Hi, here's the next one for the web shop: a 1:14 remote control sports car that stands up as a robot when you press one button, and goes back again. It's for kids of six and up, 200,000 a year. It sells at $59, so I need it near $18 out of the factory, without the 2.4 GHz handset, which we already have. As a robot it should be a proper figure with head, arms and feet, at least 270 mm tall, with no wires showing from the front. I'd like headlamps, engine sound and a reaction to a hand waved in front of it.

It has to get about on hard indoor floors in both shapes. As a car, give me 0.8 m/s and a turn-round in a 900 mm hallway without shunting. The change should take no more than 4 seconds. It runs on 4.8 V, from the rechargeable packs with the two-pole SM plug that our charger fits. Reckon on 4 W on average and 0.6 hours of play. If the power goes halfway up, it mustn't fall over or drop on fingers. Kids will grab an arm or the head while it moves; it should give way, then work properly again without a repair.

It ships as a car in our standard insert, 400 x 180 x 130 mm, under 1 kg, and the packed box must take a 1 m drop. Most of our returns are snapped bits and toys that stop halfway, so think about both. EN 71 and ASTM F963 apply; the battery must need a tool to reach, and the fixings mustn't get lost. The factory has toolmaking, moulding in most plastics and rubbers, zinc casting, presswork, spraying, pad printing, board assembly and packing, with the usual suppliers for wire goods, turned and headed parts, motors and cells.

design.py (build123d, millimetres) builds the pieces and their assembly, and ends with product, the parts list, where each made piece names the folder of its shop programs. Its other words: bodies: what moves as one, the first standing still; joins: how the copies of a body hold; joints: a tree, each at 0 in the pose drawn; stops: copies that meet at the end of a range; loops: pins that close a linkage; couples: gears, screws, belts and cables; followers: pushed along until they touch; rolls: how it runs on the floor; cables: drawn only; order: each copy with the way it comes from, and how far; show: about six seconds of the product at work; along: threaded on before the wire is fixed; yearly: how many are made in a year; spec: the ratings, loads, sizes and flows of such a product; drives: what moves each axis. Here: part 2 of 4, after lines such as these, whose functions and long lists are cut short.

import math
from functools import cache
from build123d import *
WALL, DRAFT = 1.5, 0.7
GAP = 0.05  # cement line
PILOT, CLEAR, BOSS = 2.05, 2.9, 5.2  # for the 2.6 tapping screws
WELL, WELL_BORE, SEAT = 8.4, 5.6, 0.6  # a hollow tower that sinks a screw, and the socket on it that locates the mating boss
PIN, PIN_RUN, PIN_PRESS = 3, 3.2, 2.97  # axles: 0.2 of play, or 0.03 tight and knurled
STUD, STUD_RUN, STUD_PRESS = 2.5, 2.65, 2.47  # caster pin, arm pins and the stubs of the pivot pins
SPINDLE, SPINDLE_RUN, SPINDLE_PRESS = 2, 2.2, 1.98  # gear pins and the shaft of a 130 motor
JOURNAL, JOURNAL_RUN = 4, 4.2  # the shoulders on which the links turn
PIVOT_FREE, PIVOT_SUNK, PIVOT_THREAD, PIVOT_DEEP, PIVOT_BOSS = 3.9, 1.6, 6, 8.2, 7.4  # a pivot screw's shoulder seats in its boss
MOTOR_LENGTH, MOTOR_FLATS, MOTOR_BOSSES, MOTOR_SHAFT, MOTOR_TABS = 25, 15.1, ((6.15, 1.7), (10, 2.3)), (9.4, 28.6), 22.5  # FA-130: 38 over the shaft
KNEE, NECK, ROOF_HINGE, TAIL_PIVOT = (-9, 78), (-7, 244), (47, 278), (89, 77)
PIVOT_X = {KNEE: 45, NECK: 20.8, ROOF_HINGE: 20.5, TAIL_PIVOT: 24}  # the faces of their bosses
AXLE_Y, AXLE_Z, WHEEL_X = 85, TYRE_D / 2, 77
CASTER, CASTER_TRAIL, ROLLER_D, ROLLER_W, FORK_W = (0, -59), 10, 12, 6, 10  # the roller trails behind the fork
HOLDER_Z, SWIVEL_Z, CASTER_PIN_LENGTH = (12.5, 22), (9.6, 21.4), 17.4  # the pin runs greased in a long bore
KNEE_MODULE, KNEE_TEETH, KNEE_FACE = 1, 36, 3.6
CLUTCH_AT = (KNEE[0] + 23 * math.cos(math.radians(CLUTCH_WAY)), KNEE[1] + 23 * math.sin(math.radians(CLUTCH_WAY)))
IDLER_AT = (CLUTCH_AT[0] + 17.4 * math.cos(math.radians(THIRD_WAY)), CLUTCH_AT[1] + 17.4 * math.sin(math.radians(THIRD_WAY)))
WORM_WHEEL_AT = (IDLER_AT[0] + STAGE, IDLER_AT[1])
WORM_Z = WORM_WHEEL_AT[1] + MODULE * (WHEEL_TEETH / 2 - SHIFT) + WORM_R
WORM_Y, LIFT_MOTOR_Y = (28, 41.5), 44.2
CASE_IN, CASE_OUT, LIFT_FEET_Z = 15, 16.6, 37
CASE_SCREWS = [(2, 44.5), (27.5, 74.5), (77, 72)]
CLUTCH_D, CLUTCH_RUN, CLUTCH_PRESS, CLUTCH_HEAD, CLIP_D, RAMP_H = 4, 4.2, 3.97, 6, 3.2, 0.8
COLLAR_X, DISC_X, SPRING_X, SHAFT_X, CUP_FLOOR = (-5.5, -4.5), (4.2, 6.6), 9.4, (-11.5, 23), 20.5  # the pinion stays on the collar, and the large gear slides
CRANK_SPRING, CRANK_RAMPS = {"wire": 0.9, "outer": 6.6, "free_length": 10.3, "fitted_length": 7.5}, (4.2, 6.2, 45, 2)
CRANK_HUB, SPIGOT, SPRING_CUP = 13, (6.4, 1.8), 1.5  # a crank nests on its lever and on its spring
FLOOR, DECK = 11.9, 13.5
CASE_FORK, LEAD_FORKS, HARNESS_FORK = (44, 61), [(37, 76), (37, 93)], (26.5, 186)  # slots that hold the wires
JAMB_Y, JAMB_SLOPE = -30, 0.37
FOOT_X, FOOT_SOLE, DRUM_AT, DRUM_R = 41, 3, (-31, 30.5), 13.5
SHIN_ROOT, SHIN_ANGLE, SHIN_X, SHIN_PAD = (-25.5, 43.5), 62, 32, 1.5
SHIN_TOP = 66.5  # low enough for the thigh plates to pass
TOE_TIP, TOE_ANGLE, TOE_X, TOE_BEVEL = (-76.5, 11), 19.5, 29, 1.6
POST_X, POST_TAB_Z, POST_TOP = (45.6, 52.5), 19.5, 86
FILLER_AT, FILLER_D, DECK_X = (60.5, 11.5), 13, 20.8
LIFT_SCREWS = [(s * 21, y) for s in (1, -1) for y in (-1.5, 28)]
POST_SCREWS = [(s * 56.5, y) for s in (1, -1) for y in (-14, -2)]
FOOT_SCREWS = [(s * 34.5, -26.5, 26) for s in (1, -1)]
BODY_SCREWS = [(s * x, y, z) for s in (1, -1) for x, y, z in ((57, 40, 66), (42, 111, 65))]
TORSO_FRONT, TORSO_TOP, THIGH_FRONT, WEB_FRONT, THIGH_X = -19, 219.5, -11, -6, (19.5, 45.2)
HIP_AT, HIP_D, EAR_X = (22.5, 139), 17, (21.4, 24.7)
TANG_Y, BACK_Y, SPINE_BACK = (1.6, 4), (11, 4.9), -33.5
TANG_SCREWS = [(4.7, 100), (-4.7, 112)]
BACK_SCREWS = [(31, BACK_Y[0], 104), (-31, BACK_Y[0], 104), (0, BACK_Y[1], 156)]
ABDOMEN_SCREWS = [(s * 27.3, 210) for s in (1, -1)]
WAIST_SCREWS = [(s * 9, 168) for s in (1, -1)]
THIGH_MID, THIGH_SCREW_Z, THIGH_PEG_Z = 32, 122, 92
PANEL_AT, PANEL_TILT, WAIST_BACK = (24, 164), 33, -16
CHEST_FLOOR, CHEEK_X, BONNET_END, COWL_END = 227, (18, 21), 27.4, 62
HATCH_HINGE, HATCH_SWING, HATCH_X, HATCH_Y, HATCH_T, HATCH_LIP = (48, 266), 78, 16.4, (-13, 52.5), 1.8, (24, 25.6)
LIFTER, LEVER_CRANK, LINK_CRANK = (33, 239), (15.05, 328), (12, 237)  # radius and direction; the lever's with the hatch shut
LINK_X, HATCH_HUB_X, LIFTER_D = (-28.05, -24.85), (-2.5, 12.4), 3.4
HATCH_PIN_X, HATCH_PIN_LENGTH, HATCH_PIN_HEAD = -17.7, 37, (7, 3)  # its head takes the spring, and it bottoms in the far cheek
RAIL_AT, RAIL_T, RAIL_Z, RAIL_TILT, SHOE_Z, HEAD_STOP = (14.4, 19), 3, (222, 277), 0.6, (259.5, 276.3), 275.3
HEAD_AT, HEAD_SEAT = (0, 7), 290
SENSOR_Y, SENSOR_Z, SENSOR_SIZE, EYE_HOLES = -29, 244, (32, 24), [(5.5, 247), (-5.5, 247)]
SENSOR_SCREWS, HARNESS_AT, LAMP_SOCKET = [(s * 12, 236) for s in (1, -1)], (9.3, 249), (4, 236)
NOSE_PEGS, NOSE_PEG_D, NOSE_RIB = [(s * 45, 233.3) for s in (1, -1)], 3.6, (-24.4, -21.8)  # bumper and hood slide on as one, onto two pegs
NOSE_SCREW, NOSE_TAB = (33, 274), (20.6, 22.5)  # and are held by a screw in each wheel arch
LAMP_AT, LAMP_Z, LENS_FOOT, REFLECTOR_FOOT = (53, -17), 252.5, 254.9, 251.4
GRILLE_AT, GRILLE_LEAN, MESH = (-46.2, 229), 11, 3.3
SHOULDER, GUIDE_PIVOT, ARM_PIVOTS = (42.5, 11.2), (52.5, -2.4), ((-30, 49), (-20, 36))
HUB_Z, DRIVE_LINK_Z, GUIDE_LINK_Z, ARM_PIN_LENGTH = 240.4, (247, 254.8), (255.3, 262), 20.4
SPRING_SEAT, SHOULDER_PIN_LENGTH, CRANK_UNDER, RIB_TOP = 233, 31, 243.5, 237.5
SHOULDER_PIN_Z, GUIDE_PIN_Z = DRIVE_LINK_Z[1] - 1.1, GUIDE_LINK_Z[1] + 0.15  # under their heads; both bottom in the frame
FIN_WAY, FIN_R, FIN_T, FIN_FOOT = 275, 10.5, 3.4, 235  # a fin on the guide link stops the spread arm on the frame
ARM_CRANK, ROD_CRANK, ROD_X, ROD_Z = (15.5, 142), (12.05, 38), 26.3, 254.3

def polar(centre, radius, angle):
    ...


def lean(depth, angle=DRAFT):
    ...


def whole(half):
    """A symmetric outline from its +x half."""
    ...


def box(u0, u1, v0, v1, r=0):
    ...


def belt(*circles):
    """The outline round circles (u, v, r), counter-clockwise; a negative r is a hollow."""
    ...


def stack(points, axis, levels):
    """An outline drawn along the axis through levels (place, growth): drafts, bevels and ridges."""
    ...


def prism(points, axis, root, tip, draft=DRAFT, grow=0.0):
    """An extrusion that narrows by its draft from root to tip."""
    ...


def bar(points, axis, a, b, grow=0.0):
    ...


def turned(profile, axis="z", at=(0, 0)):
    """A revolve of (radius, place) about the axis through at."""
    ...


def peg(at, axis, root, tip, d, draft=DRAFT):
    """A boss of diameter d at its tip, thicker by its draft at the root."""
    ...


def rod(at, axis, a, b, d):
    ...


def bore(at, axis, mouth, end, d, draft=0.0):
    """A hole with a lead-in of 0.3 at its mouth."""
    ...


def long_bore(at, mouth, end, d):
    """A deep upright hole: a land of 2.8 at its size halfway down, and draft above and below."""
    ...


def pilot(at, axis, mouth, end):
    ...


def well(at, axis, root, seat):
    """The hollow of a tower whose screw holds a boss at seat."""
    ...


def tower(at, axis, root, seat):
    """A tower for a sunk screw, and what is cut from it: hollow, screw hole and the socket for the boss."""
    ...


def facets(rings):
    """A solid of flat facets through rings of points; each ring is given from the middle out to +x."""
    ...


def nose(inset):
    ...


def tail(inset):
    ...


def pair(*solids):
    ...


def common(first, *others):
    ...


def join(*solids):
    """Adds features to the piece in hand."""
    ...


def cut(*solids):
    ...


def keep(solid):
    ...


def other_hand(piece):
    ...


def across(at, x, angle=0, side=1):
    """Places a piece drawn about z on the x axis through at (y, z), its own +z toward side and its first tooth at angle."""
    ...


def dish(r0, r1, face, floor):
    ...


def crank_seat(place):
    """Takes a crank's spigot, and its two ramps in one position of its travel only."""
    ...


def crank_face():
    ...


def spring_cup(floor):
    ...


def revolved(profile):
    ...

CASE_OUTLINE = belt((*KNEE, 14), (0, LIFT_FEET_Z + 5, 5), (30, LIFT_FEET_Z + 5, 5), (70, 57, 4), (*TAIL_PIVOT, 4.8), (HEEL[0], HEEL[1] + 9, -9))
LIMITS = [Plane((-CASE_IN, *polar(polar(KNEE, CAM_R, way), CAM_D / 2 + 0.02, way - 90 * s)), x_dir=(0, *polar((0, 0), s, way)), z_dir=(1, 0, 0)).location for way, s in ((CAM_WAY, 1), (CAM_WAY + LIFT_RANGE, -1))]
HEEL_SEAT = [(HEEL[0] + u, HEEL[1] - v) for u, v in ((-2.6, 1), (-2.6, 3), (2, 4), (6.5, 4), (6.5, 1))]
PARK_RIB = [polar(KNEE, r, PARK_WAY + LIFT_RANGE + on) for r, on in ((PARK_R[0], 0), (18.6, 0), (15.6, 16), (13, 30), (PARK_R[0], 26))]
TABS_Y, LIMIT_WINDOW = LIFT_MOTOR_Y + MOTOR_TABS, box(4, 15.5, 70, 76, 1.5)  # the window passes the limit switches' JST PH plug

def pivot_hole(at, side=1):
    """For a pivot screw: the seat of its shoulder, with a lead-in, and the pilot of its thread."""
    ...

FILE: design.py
def case_half(side, seats):
    """One half of the lift gearbox; seats says how far its bosses reach toward the idler and the worm wheel."""
    x = lambda v: side * v
    motor = box(LIFT_MOTOR_Y - 0.15, LIFT_MOTOR_Y + MOTOR_LENGTH + 0.15, WORM_Z - 7.8, WORM_Z + 7.8)
    with BuildPart() as part:
        join(stack(CASE_OUTLINE, "x", [(0, 0), (x(CASE_OUT - 0.8), -0.2), (x(CASE_OUT), -1)]))
        for sx, y in LIFT_SCREWS[:2]:
            join(prism(box(y - 3.5, y + 3.5, LIFT_FEET_Z, LIFT_FEET_Z + 2.4), "x", 0, x(sx + 3.5), 0.55))
            cut(rod((x(sx), y), "z", LIFT_FEET_Z - 1, LIFT_FEET_Z + 3, CLEAR))
        cut(prism(CASE_OUTLINE, "x", 0, x(CASE_IN), grow=-WALL), peg(KNEE, "x", 0, x(KNEE_FACE + 0.4), 40))
        join(prism(motor, "x", 0, x(CASE_IN + 0.5), -DRAFT, 1.3), prism(box(25, 27.7, WORM_Z - 2.6, WORM_Z + 2.6), "x", 0, x(CASE_IN + 0.5), -DRAFT))
        join(prism(HEEL_SEAT, "x", 0, x(CASE_IN + 0.5), -DRAFT))
        join(*(prism(box(CASE_FORK[0] - 2, CASE_FORK[0] + 2, *sorted(CASE_FORK[1] + s * d for d in (0.6, 2.1))), "x", x(CASE_OUT - 1), x(23.4)) for s in (1, -1)))
        cut(prism(motor, "x", 0, x(CASE_IN)), *case_seats(side))
        join(peg(KNEE, "x", x(CASE_IN + 0.5), x(CASE_IN - 1.4), 8.8), peg(TAIL_PIVOT, "x", x(CASE_IN + 0.5), x(PIVOT_X[TAIL_PIVOT]), PIVOT_BOSS))
        join(*(peg(at, "x", x(CASE_IN + 0.5), x(reach), 4.4) for at, reach in zip((IDLER_AT, WORM_WHEEL_AT), seats)))
        cut(*(bore(at, "x", x(reach), x(CASE_IN + 0.2), SPINDLE + 0.04 + 2 * lean(CASE_IN - reach, 0.52), 0.52) for at, reach in zip((IDLER_AT, WORM_WHEEL_AT), seats)))
        cut(bore(KNEE, "x", x(CASE_IN - 1.4), x(CASE_OUT), 6.25), pivot_hole(TAIL_PIVOT, side))
        for p in CASE_SCREWS:
            if side > 0:
                body, holes = tower(p, "x", CASE_OUT - 1, SEAT)
                join(body)
                cut(well(p, "x", CASE_OUT, SEAT), *holes[1:])
            else:
                join(peg(p, "x", -CASE_IN - 0.5, SEAT, BOSS))
                cut(pilot(p, "x", SEAT, -CASE_IN))
        if side > 0:
            join(peg(CLUTCH_AT, "x", CASE_OUT - 1, SHAFT_X[1] + 0.4, 13))  # a cup for the clutch's spring
        else:
            join(peg(CLUTCH_AT, "x", -CASE_IN - 0.5, COLLAR_X[0] - 0.2, 7), prism(PARK_RIB, "x", -KNEE_FACE - 0.4, -CASE_IN - 0.5, -DRAFT))
            join(*(place * bar(box(-2.6, 2.6, -6.2, -5 - GAP), "z", -0.5, 2.6) for place in LIMITS))
            cut(bar(LIMIT_WINDOW, "x", -CASE_OUT, 0.5 - CASE_IN))
        cut(*clutch_seat(side))
    return part.part


def clutch_seat(side):
    if side > 0:
        return [peg(CLUTCH_AT, "x", CASE_IN - 1, CUP_FLOOR, 10.2), bore(CLUTCH_AT, "x", CUP_FLOOR, SHAFT_X[1] + 0.4, CLUTCH_RUN)]
    return [bore(CLUTCH_AT, "x", COLLAR_X[0] - 0.2, SHAFT_X[0] - 0.4, CLUTCH_RUN + 0.06, 0.52)]


def case_seats(side):
    """For the worm's tip and the motor's bosses and shaft end, and the notch through which its tabs and leads come out."""
    (front, _), (rear, high), back = *MOTOR_BOSSES, LIFT_MOTOR_Y + MOTOR_LENGTH
    return [rod((0, WORM_Z), "y", 24, 28, PIN_RUN), rod((0, WORM_Z), "y", LIFT_MOTOR_Y - 2.2, LIFT_MOTOR_Y, front + 0.15), rod((0, WORM_Z), "y", back, back + high + 0.3, rear + 0.15),
            prism(box(TABS_Y - 3.4, back, WORM_Z - 15, WORM_Z - 7), "x", 0, side * 6.5)]


def case_rooms(side):
    """All that the inner half of the mould forms."""
    return [prism(CASE_OUTLINE, "x", 0, side * CASE_IN, grow=-WALL), peg(KNEE, "x", 0, side * (KNEE_FACE + 0.4), 40), *case_seats(side), rod(KNEE, "x", 0, side * CASE_OUT, 7.6),
            *[rod(CLUTCH_AT, "x", 0, SHAFT_X[1] + 0.4, 11.4)] * (side > 0)]


def make_lift_case():
    return case_half(-1, (-2.1, 2.7))


def make_lift_lid():
    return case_half(1, (13.5, 8.7))


POST_OUTLINE = [(-20, DECK + 0.1), (3, DECK + 0.1), (-1, POST_TOP, 3), (-13, POST_TOP), (-17.2, 80)]


def make_knee_post_left():
    seat = PIVOT_X[KNEE] + PIVOT_FREE - 0.2
    with BuildPart() as part:
        join(prism(POST_OUTLINE, "x", *POST_X))
        cut(prism(POST_OUTLINE, "x", POST_X[0], POST_X[1] - WALL, grow=-WALL))
        join(peg(KNEE, "x", POST_X[1] - 1, POST_X[0], 10), *(prism(box(-18, 1, z, z + 1.2), "x", POST_X[1] - 1, POST_X[0] + 0.5) for z in (36, 56)))
        join(prism(box(-18, 2, POST_TAB_Z, POST_TAB_Z + 2), "x", POST_X[1] - 1, 60, 0.55))
        cut(peg(KNEE, "x", POST_X[1], seat, 7.2), bore(KNEE, "x", seat, POST_X[0], JOURNAL_RUN), *(rod(p, "z", 18, 23, CLEAR) for p in POST_SCREWS[:2]))
    return part.part


def make_knee_post_right():
    return other_hand(make_knee_post_left())


SHIN = Plane((0, *SHIN_ROOT), x_dir=(1, 0, 0), z_dir=(0, *polar((0, 0), 1, SHIN_ANGLE + 90)))
TOE = Plane((0, *TOE_TIP), x_dir=(1, 0, 0), z_dir=(0, *polar((0, 0), 1, TOE_ANGLE + 90)))
SHIN_PANEL = whole([(6.5, 1.5), (6.5, 20.5), (4.5, 23.5)])
TOE_PLAN = [(17, -38), (17, -71), (28, TOE_TIP[0]), (40, -70.5), (FOOT_X - 0.2, -38)]
TOE_PANEL = whole([(0, 7), (8.5, 11.5), (9.5, 33)])
DRUM = [(DRUM_AT[0] - DRUM_R - 0.9, 0), (DRUM_AT[0] - DRUM_R + 0.45, DRUM_AT[1] + DRUM_R, DRUM_R), (polar(SHIN_ROOT, 0.57, SHIN_ANGLE)[0], DRUM_AT[1] + DRUM_R)]


def foot_form(inset):
    side = [*DRUM, (SHIN_ROOT[0] + (SHIN_TOP - SHIN_ROOT[1]) / math.tan(math.radians(SHIN_ANGLE)), SHIN_TOP, 4), (5, SHIN_TOP), (5, 0)]
    body = common(bar(side, "x", -50, 50, -inset), prism(box(-FOOT_X - 0.6, FOOT_X + 0.6, -60, 10), "z", -5, 80, grow=-inset))
    top = [(x, (y - TOE_TIP[0]) / math.cos(math.radians(TOE_ANGLE))) for x, y in TOE_PLAN]
    toe = common(prism(TOE_PLAN, "z", 1.9, 30, 1.5, -inset), TOE * stack(top, "z", [(-30 - inset, 30 - TOE_BEVEL - 0.4 * inset), (-inset, -TOE_BEVEL - 0.4 * inset)]))
    holder = prism(whole([(7, -66.5, 5.5), (11, -38)]), "z", 5, HOLDER_Z[1] - inset, 1.5, -inset)
    return [body, *pair(toe), holder]


def foot_underside():
    """The steps of the sole: over the chassis, and over the caster."""
    return [bar([(-31.6, -5), (-31.3, DECK), (20, DECK), (20, -5)], "x", -60, 60), prism(box(-16.8, 16.8, -80, -35), "z", -5, HOLDER_Z[0]), bar([(-90, -6), (-90, FOOT_SOLE), (-71.5, FOOT_SOLE), (-30, 8), (-30, -6)], "x", -60, 60)]


def holder_pockets():
    return pair(prism([(0.7, -55.3), (7, -55.3), (8.1, -47.2), (0.7, -47.2)], "z", HOLDER_Z[1] + 0.1, HOLDER_Z[0] + WALL, 1))


def make_foot_unit():
    with BuildPart() as part:
        join(*foot_form(0))
        join(*pair(SHIN * Pos(SHIN_X, 0, 0) * prism(whole([(8.6, -1), (8.6, 22.5), (6, 26)]), "z", -3, SHIN_PAD, 8, 0.35)))
        for x0, x1, proud, top in ((12.1, 17.6, 0.6, 50), (38.2, 41.2, 0.6, 50), (16, 40, 0.4, DRUM_AT[1])):  # collars of the drum, and the step under its flutes
            join(*pair(common(bar([*DRUM[:2], (-26.5, DRUM[2][1]), (-26.5, 0)], "x", 0, 50, proud), prism(box(x0, x1, -60, -26.5), "z", FOOT_SOLE, top, 0.55))))
        cut(*foot_form(WALL), *foot_underside(), bar([(-7, 0), (-8.5, 80), (20, 80), (20, 0)], "x", -60, 60), prism(box(-20.3, 20.3, -30, 20), "z", 80, 55))
        cut(*pair(SHIN * Pos(SHIN_X, 0, 0) * bar(SHIN_PANEL, "z", SHIN_PAD - 0.2, 3, GAP), TOE * Pos(TOE_X, 0, 0) * bar(TOE_PANEL, "z", -0.2, 1, GAP)))
        cut(*(SHIN * prism(box(x - 2.2, x + 2.2, 2, 7.5), "z", 0.1, -0.3, 30) for x in (-15, -7.5, 0, 7.5, 15)))
        for way in range(92, 165, 9):  # flutes of the drum
            cut(*pair(bar([polar(DRUM_AT, DRUM_R - 0.45, way), polar(DRUM_AT, DRUM_R + 0.1, way - 7.4), polar(DRUM_AT, DRUM_R + 0.1, way + 1.2)], "x", 17.8, 38.2)))
        join(common(prism(box(-12, 12, -56.6, -45.9), "z", HOLDER_Z[1] - 1, HOLDER_Z[0]), foot_form(0.8)[-1]), *(common(peg(p, "z", 50, p[2], BOSS), foot_form(0.8)[0]) for p in FOOT_SCREWS))
        join(turned([(0, HOLDER_Z[1] - 1), (3.4, HOLDER_Z[1] - 1), (3.2, HOLDER_Z[0]), (2.7, HOLDER_Z[0]), (2.6, SWIVEL_Z[0] + 0.5), (2.05, SWIVEL_Z[0]), (0, SWIVEL_Z[0])], "z", CASTER))  # ends in a narrow thrust ring
        cut(*holder_pockets(), peg(CASTER, "z", HOLDER_Z[1], SWIVEL_Z[1], 6.2, 5), bore(CASTER, "z", SWIVEL_Z[1], SWIVEL_Z[0], STUD_RUN), *(pilot(p, "z", p[2], 41.5) for p in FOOT_SCREWS))
    return part.part


def drum_form(grow):
    return bar([*DRUM[:2], (-20, DRUM[2][1]), (-20, 0)], "x", -20, 20, grow)


def make_drum_cover():
    half, ribs = 11.7, 9
    with BuildPart() as part:
        join(stack([*DRUM[:2], (-20, DRUM[2][1]), (-20, 0)], "x", [(half * (k / ribs - 1), 2.2 if k % 2 else 1.2) for k in range(2 * ribs + 1)]))
        keep(prism(box(-half + 0.1, half - 0.1, -60, -29.5), "z", HOLDER_Z[1] + GAP, 60))
        cut(drum_form(GAP))
    return part.part


def make_shin_panel():
    with BuildPart() as part:
        join(stack(SHIN_PANEL, "z", [(0, 0), (1, 0), (1.5, -0.6)]))
        cut(*(prism(box(-4.2, 4.2, y - 0.45, y + 0.45), "z", 1.5, 1.2, 30) for y in (6.5, 11, 15.5, 20)))
    return part.part


def make_toe_panel():
    with BuildPart() as part:
        join(bar(TOE_PANEL, "z", 0, 1.2))
        for y in (7.6, 15, 22.4):  # chevrons
            join(prism(whole([(0, y), (8, y + 4.2), (8, y + 9.4), (0, y + 5.2)]), "z", 1.2, 2.2, 40))
    return part.part


FORK_FOOT, FORK_TOP = 2.8, HOLDER_Z[0] - 0.35  # overloaded, the fork bears on the holder before its pin bends
CASTER_PIN_Z = SWIVEL_Z[1] + 0.2


def make_caster_fork():
    end, gap = CASTER_TRAIL + 3.2, ROLLER_W / 2 + 0.35
    with BuildPart() as part:
        join(prism([(-FORK_W / 2, -4.6, 3.4), (FORK_W / 2, -4.6, 3.4), (FORK_W / 2, end), (-FORK_W / 2, end)], "z", FORK_FOOT, FORK_TOP, 0.6))
        cut(prism([(-gap, -3.1, 2), (gap, -3.1, 2), (gap, 20), (-gap, 20)], "z", FORK_TOP, SWIVEL_Z[0] - 0.02, 0.6), prism(box(-gap, gap, CASTER_TRAIL - ROLLER_D / 2 - 0.6, 20), "z", FORK_TOP, FORK_FOOT, 0.6))
        cut(bar([(end - 4, FORK_TOP), (end + 1, FORK_TOP), (end + 1, FORK_TOP - 5)], "x", -6, 6))
        cut(bore((0, 0), "z", SWIVEL_Z[0] - 0.02, CASTER_PIN_Z - CASTER_PIN_LENGTH, STUD_PRESS), rod((CASTER_TRAIL, ROLLER_D / 2), "x", -6, 6, SPINDLE_PRESS))
    return part.part


def make_roller():
    r, w = ROLLER_D / 2, ROLLER_W / 2
    with BuildPart() as part:
        join(turned([(0, -w), (r - 1, -w), (r - 0.15, 1 - w), (r, 0), (r - 0.15, w - 1), (r - 1, w), (0, w)]))
        cut(dish(2.3, r - 1.6, w, 0.8), dish(2.3, r - 1.6, -w, -0.8), bore((0, 0), "z", w, -w, SPINDLE_RUN))
    return part.part


SCOOP = [(-19, 30), (11, 32, 40), (35, 48.5, 13), (28.5, 66, 10), (-3.5, 69)]


def behind_jamb(inset):
    return bar([(JAMB_Y + JAMB_SLOPE * (z - DECK) + inset, z) for z in (0, 110)] + [(150, 110), (150, 0)], "x", -90, 90)


def rear_arches():
    return pair(bar([(AXLE_Y - 31.5, 0), (AXLE_Y - 30.2, AXLE_Z + 30.5, 30), (AXLE_Y + 30.2, AXLE_Z + 30.5, 30), (AXLE_Y + 30.5, 28), (140, 31), (140, 0)], "x", 53, 90))


@cache
def filler_place():
    point, normal = max(tail(0).faces_intersected_by_axis(Axis((*FILLER_AT, 0), (0, 0, 1))), key=lambda f: f.center().Z).find_intersection_points(Axis((*FILLER_AT, 0), (0, 0, 1)))[0]
    return Plane(point, x_dir=normal.cross(Vector(0, 0, 1)), z_dir=normal)


def make_rear_body():
    opening = whole([(54.4, -40), (54.4, 3, 1), (46.5, 3, 1), (46.5, 24, 2), (36, 24), (36, 97, 2)])
    with BuildPart() as part:
        join(common(tail(0), behind_jamb(0), bar(box(-90, 90, -40, 150), "z", DECK, 110)))
        beads = [[(AXLE_Y - 35, DECK), (AXLE_Y - 34.2, AXLE_Z + 34.2, 34), (AXLE_Y + 34.2, AXLE_Z + 34.2, 34), (AXLE_Y + 35, DECK)], [(33, 44), (54, 46), (54, 47), (33, 45)],
                 [(-25, DECK), (-25, 20.5), (44, 18), (52, 21), (52, DECK)], [(-29.8, DECK), (-23.3, 31), (-21.5, 31), (-24.5, DECK)]]  # arch lip, crease, sill and door stop
        join(*pair(common(bar(SCOOP, "x", 60, 90, 2).fuse(*(bar(p, "x", 60, 90) for p in beads)), behind_jamb(0.1), Pos(0.8, 0, 0) * tail(0))))
        join(*pair(filler_place() * peg((0, 0), "z", -3.5, 0.2, FILLER_D, 35)))
        cut(prism(opening, "z", 100, 10), common(tail(WALL), behind_jamb(WALL)), *rear_arches(), *pair(bar(SCOOP, "x", 58, 90)))
        join(bar([(24, 86.4), (24, 88), (97, 84.6), (100, 83), (100, 81.6), (97, 83)], "x", -DECK_X, DECK_X), *pair(prism(box(5, 17, 34, 84, 3), "z", 85.2, 87.6, 25) - bar([(20, 86.9), (97, 83.3), (97, 80), (20, 80)], "x", 0, 20)))  # engine deck
        join(*(common(peg(p, "z", 95, p[2], BOSS), tail(0.8)) for p in BODY_SCREWS))
        cut(*(common(pilot(p, "z", p[2], 95), tail(WALL)) for p in BODY_SCREWS))
        cut(*pair(filler_place() * rod((0, 0), "z", -0.1, 1, 6.1)))
    return part.part


def scoop_floor(inset):
    """All that lies inside the scoop's floor, which sinks toward the rear."""
    return bar([(68 - inset, -30), (64 - inset, -2, 60), (60 - inset, 40), (40, 40), (40, -30)], "z", 20, 80)


def scoop_room(inset):
    return prism(SCOOP, "x", 72, 55, 4, -1.3 + inset) - scoop_floor(inset)


def make_side_insert_left():
    with BuildPart() as part:
        join(common(prism(SCOOP, "x", 71, 55, 0.55, -0.02), Pos(0.4, 0, 0) * tail(0)))
        cut(scoop_floor(WALL), scoop_room(0))
    return part.part


def make_side_insert_right():
    return other_hand(make_side_insert_left())


def make_filler_cap():
    r = FILLER_D / 2
    return revolved([(0, -0.25), (3, -0.25), (3, 0), (r, 0), (r, 0.8), (r - 0.8, 1.5), (r - 1.8, 1.5), (r - 2.4, 0.9), (r - 2.9, 1.4), (0, 1.6)])


# ---------------------------------------------------------------- column and armour
COLUMN_BACK = [(-1, 270), (-1, 178), (7, 172), (7, 153), (15, 150), (19, 138), (14, 130), (19, 108), (16.5, 95), (4, 84), (-3, 73), (-3.5, 60), (40, 60), (40, 270)]
EAR = [(TORSO_FRONT, 196), (TORSO_FRONT, 222), (-17.8, 237), (-12, 249.5), (2.5, 255.8), (7, 251.5), (-1, 238), (-1.5, 196.3)]
KNEE_BOSS = box(PIVOT_X[KNEE] - PIVOT_DEEP, THIGH_X[1] - 1.2, 74.2, KNEE[1] + 2.8)
ROD_PIN, LINK_PIN = polar(NECK, *ROD_CRANK), polar(NECK, *LINK_CRANK)


def ear_face(pin):
    return EAR_X[1] - lean(pin[0] - TORSO_FRONT, 0.55)


def ear_holes():
    """The neck's bearings and the seats of three pivot pins."""
    return [*pair(bore(NECK, "x", ear_face(NECK) + 0.05, 20, JOURNAL_RUN), bore(ROD_PIN, "x", ear_face(ROD_PIN) + 0.03, 20, STUD_PRESS)), bore(LINK_PIN, "x", -ear_face(LINK_PIN) - 0.03, -20, STUD_PRESS)]


def column_form(inset):
    """Torso, pelvis, web, hips and thighs; with an inset, their hollows."""
    x0, x1 = THIGH_X
    grooves = lambda x, deep, levels: [] if inset else [(x - dx, z + dz) for z in levels for dx, dz in ((0, -0.9), (deep, 0), (0, 0.9))]
    torso = whole([(14, 141), (29, 147), (33, 158), (31.5, 180), (31.7, TORSO_TOP + 2 * inset)])
    return [prism(torso, "y", 22, TORSO_FRONT + inset, grow=0.25 - inset),
            stack(whole([(0, 126), (14.5, 131), (14.5, 152)]), "y", [(22, 0.3 - inset), (-21 + inset / 2, -0.25 - inset), (-25 + inset, -4 - inset / 2)]),
            prism(box(-24, 24, 96 - 2 * inset, 136), "y", 22, WEB_FRONT + inset, grow=-inset),
            *pair(peg(HIP_AT, "y", 22, inset - 15, HIP_D - 2 * inset), prism([(26, 153), (38.4, 158), *grooves(38.4, 0.5, (162, 166, 170)), (38.4, 174), (26, 179)], "y", 22, inset - 15, grow=-inset),
                  prism([(x0, 73), (x1, 73), *grooves(x1, 0.6, range(96, 128, 6)), (x1, 129), (x1 - 5, 132), (x0, 132), *grooves(x0, -0.5, (90, 95, 101))[::-1]], "y", 22, THIGH_FRONT + inset, grow=0.2 - inset))]


def torso_window():
    return bar(box(-EAR_X[0], EAR_X[0], 197, 230), "y", TORSO_FRONT - 1, TORSO_FRONT + WALL + 0.1)


def make_column():
    with BuildPart() as part:
        join(*column_form(0))
        join(*pair(turned([(0, 22), (10.1, 22), (9.85, 3), (9.5, 2.7), (9.45, 0.5), (9.2, 0.2), (9.15, -2), (8.95, -2.2), (8.9, -4.5), (0, -4.5)], "y", HIP_AT),
                   turned([(0, -14), (7.8, -14), (7.2, -16.6), (3, -16.6), (2.6, -16), (1.6, -16), (1.3, -16.5), (0, -16.5)], "y", HIP_AT)))
        join(*pair(prism(box(31, 32.3, 178, 196), "y", 0, -9)))  # panels on the flanks
        join(*pair(prism(box(THIGH_X[1] - 3.6, THIGH_X[1] - 0.2, 73.6, 83), "y", THIGH_FRONT + 0.5, KNEE[0] - 4.2, 1)))
        join(prism(whole([(0, 108), (13, 119), (13, 123), (0, 113)]), "y", WEB_FRONT + 0.5, WEB_FRONT - 1.2, 15), *(prism(box(-17, 17, z, z + 2.4), "y", WEB_FRONT + 0.5, WEB_FRONT - 0.9, 15) for z in (97, 101, 105)))
        cut(*column_form(WALL))
        join(*pair(prism(box(THIGH_X[1] - 3.8, THIGH_X[1] - 1, 74, 83), "y", THIGH_FRONT + 0.5, 3), *(prism(KNEE_BOSS, "y", THIGH_FRONT + 0.5, KNEE[0] + s * 2.7) for s in (1, -1))))
        join(*(peg((x, z), "y", (TORSO_FRONT if z > 140 else THIGH_FRONT) + 1, y, BOSS) for x, y, z in BACK_SCREWS), *(peg(p, "y", WEB_FRONT + 1, TANG_Y[0], BOSS) for p in TANG_SCREWS))
        join(*(prism(box(*sorted(HARNESS_FORK[0] + s * d for d in (0.6, 2.1)), HARNESS_FORK[1] - 2, HARNESS_FORK[1] + 2), "y", TORSO_FRONT + 1, -10) for s in (1, -1)))
        cut(bar(COLUMN_BACK, "x", -60, 60), torso_window())
        join(*pair(common(bar(EAR, "x", 15, 30), prism(box(*EAR_X, 190, 265), "y", TORSO_FRONT - 0.1, 10, 0.55))))
        cut(*(pilot((x, z), "y", y, (TORSO_FRONT if z > 140 else THIGH_FRONT) + WALL) for x, y, z in BACK_SCREWS), *(pilot(p, "y", TANG_Y[0], WEB_FRONT + 1) for p in TANG_SCREWS))
        cut(*(rod(p, "y", TORSO_FRONT - 1, TORSO_FRONT + WALL + 0.05, CLEAR) for p in ABDOMEN_SCREWS + WAIST_SCREWS))
        cut(*pair(*(rod((THIGH_MID, z), "y", THIGH_FRONT - 1, THIGH_FRONT + WALL + 0.05, CLEAR) for z in (THIGH_SCREW_Z, THIGH_PEG_Z))))
        cut(*ear_holes(), *pair(pivot_hole(KNEE)))
    return part.part


BACK_PROFILE = [(BACK_Y[0], 93), (BACK_Y[0], 123), (BACK_Y[1], 129), (BACK_Y[1], 163)]


def make_column_back():
    with BuildPart() as part:
        join(bar(BACK_PROFILE + [(y + WALL, z + (0.7 if 100 < z < 150 else 0)) for y, z in BACK_PROFILE[::-1]], "x", -50, 50))
        keep(prism(whole([(43, 95.5), (43, 127), (12, 127), (12, 146), (29, 151), (29, 153), (19, 155), (19, 162)]), "y", 0, 15))
        cut(*(rod((x, z), "y", y - 1, y + 3, CLEAR) for x, y, z in BACK_SCREWS))
    return part.part


SPINE = whole([(7, 171), (15, 177), (11, 181), (13, 186), (12, 198), (15.5, 205.5), (10, 216.5)])


def abdomen_form(inset):
    """Three ribs a side, which rise toward the flanks: the middle, the corner and the height of each crest and valley."""
    ribs = [(-33.5, 170, 35, -24, 180), (-35, 179.5, 36.4, -25.5, 190), (-33.8, 184.5, 34.8, -24.5, 194.5), (-36.8, 187, 36.6, -28.5, 197.5), (-34.3, 199.5, 34.4, -26.5, 206),
            (-38, 205.5, 37.2, -32, 212), (-37, 216, 34.6, -32.3, 218.5), (-36, 226, 34.2, -31, 226)]
    return facets([[(0, y + inset * 1.15, z), (13, y + inset * 1.15, z), (x - 2 - inset * 0.6, cy + inset * 1.1, cz), (x - inset * 1.15, cy + 4 + inset * 0.5, cz), (x + 0.8 - inset * 1.15, 4 + inset, cz)] for y, z, x, cy, cz in ribs])


def make_abdomen_plate():
    with BuildPart() as part:
        join(common(abdomen_form(0), prism(whole([(13, 180.6), (33, 189.6), (42, 190.4), (42, 220), (33, 219.6), (10, 216.6)]), "y", -1.5, -45)))
        cut(abdomen_form(WALL) - prism(whole([(15, 170), (17.4, 206), (13, 230)]), "y", -45, SPINE_BACK + WALL))
        cut(prism(SPINE, "y", -45, SPINE_BACK + GAP, grow=0.3))
        join(*(common(peg(p, "y", -36, TORSO_FRONT, BOSS), abdomen_form(0.8)) for p in ABDOMEN_SCREWS))
        cut(*(pilot(p, "y", TORSO_FRONT, -30.5) for p in ABDOMEN_SCREWS))
    return part.part


WAIST_FACET = ((11, -31), (39.6, -20.3))
WAIST_OUTLINE = whole([(0, 138), (15, 149.5), (22, 150), (29, 145.5), (43, 157), (43, 175), (36, 180.8), (26, 178.5), (17, 175), (12, 179.8)])
WAIST_PANEL = [(-13.5, -4.5), (-10, -8.5), (10, -8.5), (13.5, -4.5), (13.5, 4.5), (10, 8.5), (-10, 8.5), (-13.5, 4.5)]


def panel_place(side):
    (x0, y0), (x1, y1) = WAIST_FACET
    way = Vector(side * (x1 - x0), y1 - y0, 0).normalized()
    at = (side * PANEL_AT[0], y0 + (PANEL_AT[0] - x0) * (y1 - y0) / (x1 - x0), PANEL_AT[1])
    return Plane(at, x_dir=way, z_dir=way.cross(Vector(0, 0, side))).location * Rot(0, 0, side * PANEL_TILT) * Pos(0, 0, -0.2)


def waist_form(inset):
    return bar(whole([(0, -32.4), *WAIST_FACET, (40.2, -18), (40.6, 8)]), "z", 120 - inset, 200 + inset, -inset)


def spine_room(inset):
    return prism(SPINE, "y", -26, -36.4 + inset, grow=0.1 - inset)


def make_waist_plate():
    with BuildPart() as part:
        join(waist_form(0), *(panel_place(s) * stack(WAIST_PANEL, "z", [(-1.5, 4.3), (-0.4, 3.8), (1, 1.9)]) for s in (1, -1)))
        join(*(common(panel_place(s) * prism(WAIST_PANEL, "z", -2.5, 1.5, 40, 9), waist_form(-0.45), prism(box(*sorted((s * 27, s * 39.2)), 140, 190), "y", -10, -40)) for s in (1, -1)))  # a second step round the panels
        keep(prism(WAIST_OUTLINE, "y", WAIST_BACK, -40))
        join(prism(whole([(0, 139.5), (13.5, 150), (10.5, 157.5), (0, 149.5)]), "y", -29.6, -34, 17), prism(whole([(0, 152), (5, 157), (0, 162)]), "y", -31.2, -34, 25), prism(whole([(0, 163.5), (6, 159), (8, 169.5)]), "y", -31, -33.4, 15))
        join(bar(SPINE, "y", -28.5, SPINE_BACK) & prism(WAIST_OUTLINE, "y", WAIST_BACK, -40), stack(SPINE, "y", [(SPINE_BACK, 0), (-35.4, -0.1), (-36.4, -2)]))
        join(*(prism(whole([(2, z - 9), (6.5, z - 3), (5, z)]), "y", -36, -37.7, 25) for z in (213, 202.5, 192)))
        cut(waist_form(WALL), *(panel_place(s) * prism(WAIST_PANEL, "z", 0, 3, -23, GAP) for s in (1, -1)), spine_room(WALL))
        join(*(peg(p, "y", -30.2, TORSO_FRONT, BOSS) for p in WAIST_SCREWS))
        cut(*(pilot(p, "y", TORSO_FRONT, -29.6) for p in WAIST_SCREWS))
    return part.part

def make_waist_panel():
    with BuildPart() as part:
        join(stack(WAIST_PANEL, "z", [(0, 0), (1.6, 0), (2.6, -1)]))
        cut(prism(WAIST_PANEL, "z", 2.6, 1.5, 25, -2.4))
        with BuildSketch(Plane.XY.offset(1.5)):
            with HexLocations(1.05, 9, 4):
                Circle(0.65)
        extrude(amount=-0.4, mode=Mode.SUBTRACT)
    return part.part


def thigh_form(inset):
    """Three lapped plates and the knee cap: height, half width, half width of the middle strip and front."""
    rows = [(76.5, 3.5, 2.4, -14.4), (85, 11.5, 4.5, -16.6), (94.5, 12.6, 5, -17.6), (95, 12.2, 4.6, -17.1), (106, 12.8, 5.5, -19.2), (106.5, 12.4, 5, -18.6), (118, 13, 5.5, -20.6), (118.5, 12.6, 5, -20.1), (127.5, 12.8, 5.5, -21), (130, 11.6, 5, -20)]
    if inset:
        rows = [(80, 5.5, 3, -14.8), (86, 11.3, 4.5, -16.4), (107, 12.3, 5, -18.6), (125.5, 12.5, 5, -20.8), (130 - inset, 11.6, 5, -20.2)]
    skirt = lambda y: THIGH_FRONT + (y - THIGH_FRONT) * 0.35
    rings = [[(0, y + inset, z), (m - inset / 2, y + inset, z), (w - 0.3 - inset, skirt(y) + inset / 2, z), (w - inset, THIGH_FRONT + inset, z + (0.3 if z > 128 else -0.3 if z < 81 else 0))] for z, w, m, y in rows]
    return facets(rings)


def thigh_rooms():
    """Its hollow, and the notches that clear the knee's boss."""
    return [thigh_form(WALL), *pair(prism(box(KNEE_BOSS[0][0] - THIGH_MID - 0.3, 14, 73, KNEE_BOSS[2][1] + 0.3), "y", THIGH_FRONT, KNEE[0] - 2.9))]


def make_thigh_plate():
    with BuildPart() as part:
        join(thigh_form(0), prism(whole([(0, 78.5), (1.7, 80), (1.7, 94)]), "y", -14, -19, 5) & bar([(-14, 77), (-15.6, 77), (-17.7, 85), (-18.6, 95), (-14, 95)], "x", -5, 5))
        join(prism(whole([(0, 77.4), (3.4, 80), (4.2, 93.6)]), "y", -14, -19, 2) & bar([(-14, 77), (-14.9, 77), (-17.1, 85), (-18, 94), (-14, 94)], "x", -6, 6))  # knee cap
        cut(*(prism([(x - 1.5, z), (x + 1.5, z), (x, z + 2.2)], "y", y - 1.5, y + 0.45, 5) for xs, y, z in (((0,), -17.1, 95.1), ((-3.4, 3.4), -18.6, 106.6), ((-3.4, 3.4), -20.1, 118.6)) for x in xs))  # notches at the laps
        cut(*thigh_rooms())
        join(peg((0, THIGH_SCREW_Z), "y", -19.4, THIGH_FRONT, BOSS), peg((0, THIGH_PEG_Z), "y", -16.2, THIGH_FRONT + 1.5, CLEAR - 0.25))
        cut(pilot((0, THIGH_SCREW_Z), "y", THIGH_FRONT, -18.6))
    return part.part


# ---------------------------------------------------------------- chest, head and hatch
def rail_edge(z, off):
    """A point (y, z) so far behind the middle of a rail, which leans for its draft."""
    return (RAIL_AT[1] + off + (z - RAIL_Z[1]) * math.tan(math.radians(RAIL_TILT)), z)


def rail_band(front, rear, low=200, high=300):
    return [rail_edge(low, front), rail_edge(low, rear), rail_edge(high, rear), rail_edge(high, front)]


CHEEK_UNDER = [(2, CHEST_FLOOR), (13, RAIL_Z[0]), rail_edge(RAIL_Z[0], RAIL_T / 2), rail_edge(253, RAIL_T / 2), (31, 260.4), (53.6, 260.4, 5.5)]
CHEEK_TOP = [(53.6, 268), (50.7, 276), (50.7, 281.7, 3.6), (43, 281.7), (27, 279.6), (10, 274.6), (-8, 264), (-22, 250)]
CHEEK = [(-23, CHEST_FLOOR), *CHEEK_UNDER, *CHEEK_TOP]
STRAP = whole([(23, -27, 2), (33, -18, 2), (33, -8, 2), (27, -8), (21, -14.6)])
FRONT_ARCH = [(-2.2, 200), (-1.4, 242, 30), (3.5, 261, 25), (19, 277.6, 25), (80, 277.6), (80, 200)]
FASCIA = [(80, 226.1), (80, 241.4), (63, 241.4), (61, 248)]
TONGUE = [(27.6, 248), (27.6, 300)]
LAMP = [(28.5, -31.3, 0.8), (44, -27.5, 30), (61, -19, 1), (62, -11, 1.5), (48, -15, 20), (36, -23, 10)]
HOOD_SEAM, HOOD_SEAM_Z = [(60.5, -18), (68.4, -7.6, 25), (70.2, 5), (80, 5), (80, -18)], 257
HORSESHOE = whole([(12.2, 0, 2.6), (14.5, 29.5, 13)])
GRILLE = Plane((0, *GRILLE_AT), x_dir=(1, 0, 0), z_dir=(0, *polar((0, 0), 1, 180 - GRILLE_LEAN)))
INTAKE, INTAKE_AT, INTAKE_R = [(18, 231, 2), (56, 231, 4), (60.5, 246.3, 2), (21, 246.3, 4)], (0, 62), 103.4


def cheek_wall(inside):
    """The outer face leans in; inside is 1 where the inner face leans the same way, for the core, and 0 where it leans out, for the cavity."""
    (x0, x1), low, high = CHEEK_X, RAIL_Z[0], 282
    slope = lean(high - low, 0.52)
    return bar([(x0 + slope * inside, low), (x1, low), (x1 - slope, high), (x0 + slope * (1 - inside), high)], "y", -40, 70)


def inside_cheek(outline, x):
    """A rail or boss on the inner face of a cheek, out to x; it narrows downward."""
    return common(bar(outline, "x", 0, 19.5), prism(box(x, 30, -40, 70), "z", 282, 215, 0.52), bar(CHEEK, "x", 0, 30))


def on_guide(points, way):
    """Points along and across a direction from the guide link's pivot."""
    return [(*polar(polar(GUIDE_PIVOT, u, way), v, way + 90), *r) for u, v, *r in points]


def neck_rooms():
    """Under the neck's bosses."""
    return pair(prism(box(8, CHEEK_X[0] + 0.6, NECK[0] - 2.5, NECK[0] + 2.5), "z", CHEST_FLOOR, NECK[1] - 3.2))


def cheek_holes(side):
    """For the pivot screws and the nose's screw; the last is for the hatch pin's head, or to push that pin out again."""
    holes = [pivot_hole(NECK, side), pivot_hole(ROOF_HINGE, side), pilot(NOSE_SCREW, "x", side * NOSE_TAB[0], side * (RAIL_AT[0] - 0.6))]
    if side < 0:
        return [*holes, bore(HATCH_HINGE, "x", -CHEEK_X[1] + 0.3, -17, HATCH_PIN_HEAD[0] + 0.1)]
    cored = peg([(a + b) / 2 for a, b in zip(HATCH_HINGE, ROOF_HINGE)], "x", CHEEK_X[1], RAIL_AT[0], 4.2)
    return [*holes, cored, rod(HATCH_HINGE, "x", HATCH_PIN_X + HATCH_PIN_LENGTH - 0.1, CHEEK_X[1], 2)]


def hatch_pin_seat():
    return bore(HATCH_HINGE, "x", HATCH_HUB_X[1], HATCH_PIN_X + HATCH_PIN_LENGTH, CLUTCH_PRESS)


def peg_holes():
    return [bore(p, "y", *NOSE_RIB, NOSE_PEG_D + 0.2) for p in NOSE_PEGS]


def pin_socket(at, mouth, head):
    """Takes a shoulder pin down to its floor; a small hole lets it be pushed out again."""
    return [long_bore(at, mouth, head - SHOULDER_PIN_LENGTH, CLUTCH_PRESS), peg(at, "z", mouth, 215, 1.8)]


def make_chest_frame():
    plan = whole([(24, -34, 3), (49.5, -26, 3), (57.6, -6, 5), (57.6, 2.3, 4), (50, 2.6), (46.4, 8), (46.4, 15.4, 3), (38.7, 15.4, 3), (38.7, -9), (29.6, -9), (29.6, -19.6), (CHEEK_X[1], -19.6), (CHEEK_X[1], -16)])
    front, rear = NOSE_RIB
    beam = [(CHEEK_X[0] + 0.6, front), (50.6, front, 1), (50.6, rear), (CHEEK_X[1] - 0.2, rear), (CHEEK_X[1] - 0.2, -18), (CHEEK_X[0] + 0.6, -18)]
    root, inner, corner, stop = (30.5, rear - 1), (40.5, -11), (49.4, rear - 1), on_guide([(FIN_R - 1.5, -2)], FIN_WAY)[0]
    ribs = [(root, inner), (inner, SHOULDER), (SHOULDER, GUIDE_PIVOT), (inner, stop), (stop, corner)]
    ahead, behind = (bar(rail_band(*ends), "x", 0, 30) for ends in ((-60, 0), (0, 60)))
    (y, z), (sy, sz), boss = ROOF_HINGE, NOSE_SCREW, PIVOT_X[NECK] - PIVOT_DEEP
    with BuildPart() as part:
        join(bar(plan, "z", CHEST_FLOOR, CHEST_FLOOR + 2.6), *pair(*(common(bar(CHEEK, "x", 10, 30), cheek_wall(k), half) for k, half in enumerate((ahead, behind)))))
        join(*pair(inside_cheek(rail_band(-RAIL_T / 2, RAIL_T / 2), RAIL_AT[0]), inside_cheek(rail_band(0, RAIL_T / 2 + 3, HEAD_STOP), RAIL_AT[0])))  # rails, and the lugs that stop the head
        join(*pair(inside_cheek([(sy - 2.6, sz - 2.6, 2.5), (sy + 2.6, sz - 2.6, 2.5), (sy + 2.8, 290), (sy - 2.8, 290)], RAIL_AT[0])))
        join(inside_cheek([(y - 3.5, z - 3.7, 3.4), (y + 3.6, z - 3.7, 3.4), (y + 3.8, 290), (y - 3.7, 290)], PIVOT_X[ROOF_HINGE] - PIVOT_DEEP).mirror(Plane.YZ))
        join(inside_cheek([(44.2, 262.1, 3.7), (51.8, 262.1, 3.7), (52, 290), (43.2, 290)], PIVOT_X[ROOF_HINGE] - PIVOT_DEEP))  # takes the roof's screw and the hatch's pin
        join(*pair(common(prism(box(boss - 0.15, 19.5, NECK[0] - 3.9, NECK[0] + 3.9), "z", CHEST_FLOOR, 260), bar([(-12, 220), (-2, 220), (-2, NECK[1] + 3.7, 4.5), (-12, NECK[1] + 3.7, 4.5)], "x", 0, 30))))
        join(prism(whole([(23, -33, 2), (23, -21.5), (21.2, -21.5), (21.2, -31.2)]), "z", CHEST_FLOOR, 221.5))  # collar over the abdomen
        join(*pair(prism(beam, "z", CHEST_FLOOR, RIB_TOP), *(prism(belt((*a, 1.1), (*b, 1.1)), "z", CHEST_FLOOR, RIB_TOP) for a, b in ribs)), prism(box(-19, 19, -18, -16), "z", CHEST_FLOOR, 232))
        join(*pair(prism([SHOULDER, polar(SHOULDER, 6.5, 267), polar(SHOULDER, 6.5, 306)], "z", CHEST_FLOOR, RIB_TOP)))  # fills the fork between two ribs
        join(*pair(peg(GUIDE_PIVOT, "z", CHEST_FLOOR, HUB_Z, 8.8), prism(on_guide(box(3, FIN_R, -3.8, -0.05), FIN_WAY), "z", CHEST_FLOOR, HUB_Z - 0.1)))  # the guide link's socket and stop
        join(*pair(link_eye(SHOULDER, 7.6, CHEST_FLOOR, SHOULDER_PIN_Z - SHOULDER_PIN_LENGTH - 1.3, SPRING_SEAT)))
        cut(*pair(peg(SHOULDER, "z", RIB_TOP, SPRING_SEAT, CRANK_SPRING["outer"] + 0.9), *pin_socket(SHOULDER, SPRING_SEAT, SHOULDER_PIN_Z), *pin_socket(GUIDE_PIVOT, HUB_Z, GUIDE_PIN_Z)))
        cut(*neck_rooms(), *cheek_holes(1), *cheek_holes(-1), hatch_pin_seat(), *peg_holes())
    return part.part


def bumper_zone(outline, grow=0.0):
    return prism(whole(outline), "y", BONNET_END + grow, -50, 0.6, grow)


def hatch_opening():
    return bar(whole([(HATCH_X + 0.3, HATCH_Y[0] - 0.8, 3), (HATCH_X + 1, 40)]), "z", 255, 300)


def front_arches():
    return pair(bar(FRONT_ARCH, "x", 44, 90))


def intake_floor(inset):
    return rod(INTAKE_AT, "z", 220, 255, 2 * (INTAKE_R - inset))


@cache
def bumper_room(inset):
    """The hollow behind the bumper, which steps back behind the grille and the intakes."""
    backs = [GRILLE * prism(HORSESHOE, "z", -2 - inset, 5, 0, 1.2), *pair(prism(INTAKE, "y", -50, -10, 1, 1.9) - intake_floor(inset + 0.3))]
    return nose(inset).cut(*backs)


def make_bumper():
    with BuildPart() as part:
        join(common(nose(0), bumper_zone(FASCIA + TONGUE)), common(GRILLE * prism(HORSESHOE, "z", -14, 0, 14, 4.9), bar(box(-30, 30, 226.9, 270), "y", -60, 0)))
        cut(hatch_opening(), *front_arches(), bumper_room(WALL), GRILLE * prism(HORSESHOE, "z", 0.1, -2, 14, -2.2))
        cut(*pair(prism(INTAKE, "y", -50, -10, 1) - intake_floor(0) - prism(box(10, 70, 237.8, 239), "y", -50, -10, -0.6)))
        slot = [(22, 228.2), (80, 228.2), (80, 234.5), (63, 234.5), (57, 229.9), (22, 229.4)]  # runs out under the intake
        cut(*pair(*(prism(p, "y", -50, -8, 0.6) - nose(0.5) for p in (slot, box(17.6, 19.6, 238, 238.8)))))
        join(*(common(peg(p, "y", -40, NOSE_RIB[0], 5.6), bumper_room(0.8)) for p in NOSE_PEGS), *(common(peg(p, "y", -46, SENSOR_Y, 4.8), bumper_room(0.8)) for p in SENSOR_SCREWS))
        join(*(turned([(0, NOSE_RIB[0]), (NOSE_PEG_D / 2, NOSE_RIB[0]), (NOSE_PEG_D / 2, NOSE_RIB[1] + 0.3), (1, NOSE_RIB[1] + 1.5), (0, NOSE_RIB[1] + 1.5)], "y", p) for p in NOSE_PEGS))
        cut(*(pilot(p, "y", SENSOR_Y, -39.8) for p in SENSOR_SCREWS), *(rod(p, "y", -50, -36, 4) for p in EYE_HOLES))
        diamond = lambda x, z: [(x - 1.3, z), (x, z - 1.15), (x + 1.3, z), (x, z + 1.15)]
        meshes = [(21.4 + (z - 232) / 4 + MESH * (i + j % 2 / 2) - 0.4 * j, z) for i in range(10 + 1) for j, z in enumerate((232.7, 234.4, 236.1, 240.9, 242.6, 244.3)) if i < 10 or j not in (0, 1, 5)]
        grid = [GRILLE.from_local_coords((MESH * (i + j % 2 / 2), 4.4 + 1.7 * j, -2)) for j in range(13) for i in range(-2, 3 - j % 2) if j < 11 or abs(i + j % 2 / 2) < 13 - j]
        grid = [p for p in grid if all(math.dist((p.X, p.Z), hole) > 3.7 for hole in EYE_HOLES)]
        floor = lambda x: INTAKE_AT[1] - math.sqrt(INTAKE_R**2 - x * x)
        cut(Compound([*pair(*(bar(diamond(x, z), "y", floor(x) - 1, floor(x) + 0.75) for x, z in meshes)),
                      *(bar(diamond(p.X, p.Z), "y", p.Y - 0.6, p.Y + 0.45) for p in grid)]))
    return part.part


def make_grille_rim():
    with BuildPart() as part:
        join(stack(HORSESHOE, "z", [(0, 0), (0.7, 0), (1.4, -0.6)]))
        cut(stack(HORSESHOE, "z", [(0, -2.3), (0.7, -2.3), (1.4, -1.7)]))
    return part.part


def hood_gap():
    """Where the hatch lies behind the bumper."""
    return prism(box(-HATCH_X - 1, HATCH_X + 1, BONNET_END - 1, 70), "z", 270, 300, -DRAFT)


def make_hood():
    (y, z), (x0, x1) = NOSE_SCREW, NOSE_TAB
    with BuildPart() as part:
        join(common(nose(0), prism(whole([(85, -60), (85, 46), (58, 55), (30, COWL_END)]), "z", 230, 300)))
        cut(nose(WALL))
        join(common(prism(STRAP, "z", 275, 250), nose(0.8)) - nose(WALL + 2.3), common(prism(box(-30, 30, -18.6, -17), "z", 275, 258.5), nose(WALL + 1)))  # a ribbed strap under the bumper ties the wings together
        cut(bumper_zone(FASCIA + TONGUE, 0.15) - nose(WALL + GAP), *front_arches(), hood_gap())
        join(*pair(common(prism(box(x0 - 0.1, x1 + 0.1, y - 4.6, y + 5), "z", 286, z - 3.4, 0.52), nose(0.8))))
        cut(*pair(prism(LAMP, "z", 270, 245, 0.6), rod(NOSE_SCREW, "x", x0 - 1, x1 + 1, CLEAR), prism(HOOD_SEAM, "z", 270, HOOD_SEAM_Z, 1)))
    return part.part


def make_lens_left():
    with BuildPart() as part:
        join(common(prism(LAMP, "z", 270, LENS_FOOT, 0.6, -GAP), nose(-0.1)))
        cut(nose(WALL - 0.1))
    return part.part


def make_lens_right():
    return other_hand(make_lens_left())


def make_reflector_left():
    with BuildPart() as part:
        join(common(prism(LAMP, "z", 270, REFLECTOR_FOOT, 0.6, 1.1), nose(WALL + GAP)))
        cut(nose(WALL + 1.7), rod((45, -21.3), "z", 250, 270, 5.4) - nose(WALL + 0.4))
        join(common(peg(LAMP_AT, "z", 268, LAMP_Z + 1, 5.4), nose(WALL + 0.6)))
        cut(turned([(0, LAMP_Z), (1.55, LAMP_Z), (1.55, LAMP_Z + 3.5), (2, 268), (0, 268)], "z", LAMP_AT))  # takes a 3 mm LED
    return part.part


def make_reflector_right():
    return other_hand(make_reflector_left())


HATCH_TOP = [(HATCH_Y[0], 269.9), (6, 277.2, 90), (30, 283.4, 90), (60, 286.4)]
BLADE = [(HATCH_LIP[1] + 0.2, 279.8), (HATCH_LIP[1] + 0.2, 274), (44, 263), (52.5, 267), (49.5, 276), (49.5, 282.6)]


def hatch_form(inset):
    return bar([*HATCH_TOP, (HATCH_TOP[-1][0], 250), (-25, 250), (-25, 265.3)], "x", -30, 30, -inset)


def make_hatch():  # drawn shut
    plan = whole([(HATCH_X - 0.2, HATCH_Y[0], 3), (HATCH_X + 0.3, BONNET_END), (HATCH_X + 0.3, HATCH_Y[1], 1)])
    with BuildPart() as part:
        join(common(hatch_form(0), bar(plan, "z", 260, 290)))
        cut(hatch_form(HATCH_T))
        under = [*pair(peg((11, -7), "z", 274, 267.9, 4.6)), prism(box(-HATCH_X, HATCH_X, *HATCH_LIP), "z", 283, 276), prism(box(-2.9, 2.9, HATCH_LIP[1] - 0.5, BLADE[-1][0] + 1.5), "z", 286, 277)]
        join(*(common(feature, hatch_form(0.8)) for feature in under))  # two bosses, the lip and the socket for the lever
        socket = common(bar([BLADE[0], (BLADE[0][0] - 0.1, 270), (BLADE[-1][0] + 0.13, 270), BLADE[-1]], "x", -3, 3, GAP), prism(box(-1.5, 1.5, 20, 55), "z", 283, 270, -0.52, 0.02))
        cut(*pair(rod((11, -7), "z", 267, 269.4, 2)), socket)
    return part.part


def make_head_lever():  # drawn with the hatch shut
    lifter = polar(HATCH_HINGE, *LIFTER)
    with BuildPart() as part:
        join(bar(BLADE, "x", -1.5, 1.5), bar(belt((*HATCH_HINGE, 4.8), (*lifter, 2.6)), "x", -1.5, 1.5))
        join(peg(HATCH_HINGE, "x", 0, HATCH_HUB_X[1], 7.2), *(peg(HATCH_HINGE, "x", 0, x, CRANK_HUB) for x in (HATCH_HUB_X[0], 1.5)), peg(lifter, "x", 0, 6, LIFTER_D))
        cut(bore(HATCH_HINGE, "x", HATCH_HUB_X[1], -1, CLUTCH_RUN + 0.22, 0.52), *crank_seat(across(HATCH_HINGE, HATCH_HUB_X[0], LEVER_CRANK[1])))
    return part.part


HEAD_CRANK_HUB = HATCH_HUB_X[0] - HATCH_PIN_X - CRANK_SPRING["fitted_length"] + SPRING_CUP
HEAD_CRANK_TIP = LINK_X[1] + 0.2


def make_head_crank():  # drawn about its ramped face
    pin, back, tip = (LEVER_CRANK[0], 0), -HEAD_CRANK_HUB, HEAD_CRANK_TIP - HATCH_HUB_X[0]
    with BuildPart() as part:
        join(peg((0, 0), "z", back, 0, CRANK_HUB), prism(belt((0, 0, 4.5), (*pin, 3.4)), "z", back, back + 3), peg(pin, "z", back, tip, 5.6), *crank_face())
        cut(spring_cup(back + SPRING_CUP), bore((0, 0), "z", back + SPRING_CUP, SPIGOT[1], CLUTCH_RUN + 0.14, 0.52), bore(pin, "z", tip, tip + 4, STUD_PRESS), peg(pin, "z", back + 3, tip + 5.2, 2.6))
    return part.part


LEVER_PIN = polar(HATCH_HINGE, LEVER_CRANK[0], LEVER_CRANK[1] - HATCH_SWING)
LIFTER_PIN = polar(HATCH_HINGE, LIFTER[0], LIFTER[1] - HATCH_SWING)
HEAD_STROKE = LIFTER_PIN[1] - polar(HATCH_HINGE, *LIFTER)[1]


def make_head_link():
    with BuildPart() as part:
        with BuildSketch():
            Rectangle(math.dist(LINK_PIN, LEVER_PIN), 3.4)
            with GridLocations(math.dist(LINK_PIN, LEVER_PIN), 0, 2, 1):
                Circle(3.7)
        extrude(amount=LINK_X[1] - LINK_X[0])
        cut(*pair(bore((math.dist(LINK_PIN, LEVER_PIN) / 2, 0), "z", 0, 4, JOURNAL_RUN)))
    return part.part


CARRIER_Z, SLOT_X = (270.5, 273.3), (2, 5.2)


def carrier_slot(end):
    """Takes the lever's pin with 0.3 of play."""
    return prism(box(0, 7, LIFTER_PIN[1] - LIFTER_D / 2, LIFTER_PIN[1] + LIFTER_D / 2), "y", 13, end, -0.52, 0.13)


def shoe_groove(end):
    """Runs on a rail with 0.3 of play."""
    return bar(rail_band(-RAIL_T / 2 - 0.15, RAIL_T / 2 + 0.15, SHOE_Z[0] - 0.5, SHOE_Z[1] + 0.5), "x", RAIL_AT[0] - 0.1, end)


def make_head_carrier():
    (x, y), reach = RAIL_AT, RAIL_T / 2 + 2
    shoe = box(x - 1.9, CHEEK_X[0] - 0.4, y - reach - 0.1, y + reach)
    ends = [(y - 9, SHOE_Z[0]), (y - 1.5, SHOE_Z[0]), (y + 9, SHOE_Z[0] + 7.5), (y + 9, HEAD_STOP - 0.2), (y, HEAD_STOP - 0.2), (y, SHOE_Z[1]), (y - 9, SHOE_Z[1])]  # cut back to pass the abdomen
    with BuildPart() as part:
        join(bar(whole([(4, -2.5, 3), (x - 1, 10), (x - 1, y + reach - 0.2), (9, y + 1), (6, 12)]), "z", *CARRIER_Z), prism(box(*SLOT_X, 9, 33.4), "z", CARRIER_Z[0], 281.4))
        join(*pair(*(common(prism(shoe, "z", CARRIER_Z[0], end, 0.52), bar(ends, "x", 0, 30)) for end in SHOE_Z)))  # shoes
        body, holes = tower(HEAD_AT, "z", CARRIER_Z[0], HEAD_SEAT)
        join(body)
        cut(*holes, carrier_slot(40), *pair(shoe_groove(30)))
    return part.part


@cache
def helmet_form(inset):
    """Sections of the dome: height, half width, middle and half depth."""
    rows = [(274, 12.8, 7.5, 18.4), (284, 12.5, 7, 17.4), (293, 12.1, 6.2, 16.2), (301, 10.7, 5, 13.9), (306.5, 7.7, 4, 10.2), (309.6, 3.9, 3.2, 5.4), (310.4, 1.8, 3, 2.6)]
    drop = lambda z: inset * max(z - 296, 0) / 14.4
    less = lambda z: inset * (1 - max(z - 301, 0) / 10)
    return Solid.make_loft([Wire.make_ellipse(a - less(z), b - less(z), Plane((0, y, z - drop(z)))) for z, a, y, b in rows], ruled=inset > 0)


def helmet_front(inset):
    """All that lies behind the face and over its brow."""
    return bar([(-0.1, 270), (-0.5, 301.8), (-20, 291), (-20, 318), (40, 318), (40, 270)], "x", -20, 20, -inset)


def make_helmet():
    with BuildPart() as part:
        join(helmet_form(0), *pair(*(prism([(9, y0 - 1), (x, y0), (x, y1), (9, y1 + 2)], "z", 276, z, draft) for x, y0, y1, z, draft in ((13.3, 1, 15, 280, 1), (13.1, 2, 13, 289, 1), (12.8, 3, 11.5, 292.5, 1), (12.4, 4.6, 8.5, 303, 3)))))
        join(prism(box(-1.55, 1.55, -2, 22), "z", 297, 312) & bar([(-1, 297), (-1, 311.3), (6, 311.2, 8), (14, 306.5, 14), (20.4, 297)], "x", -3, 3))  # crest
        join(*pair(common(prism([(2.8, -6), (7, -1.5), (3.2, 1.5)], "z", 298, 312), Pos(0, 0, 0.7) * helmet_form(0))))  # panels over the brow
        keep(common(helmet_front(0), bar(box(-20, 20, -20, 40), "z", 276, 320)))
        cut(helmet_form(WALL), prism(box(-2.4, 6.6, 15, 30), "z", 275, 283.5), bar(box(-1.4, 1.4, -15, -0.1), "z", 290, 315))
        join(common(peg(HEAD_AT, "z", 312, HEAD_SEAT, BOSS), helmet_form(0.8)))
        cut(pilot(HEAD_AT, "z", HEAD_SEAT, 306.3))
    return part.part


EYE_FACET = ((2, -8.5), (9.5, -4))
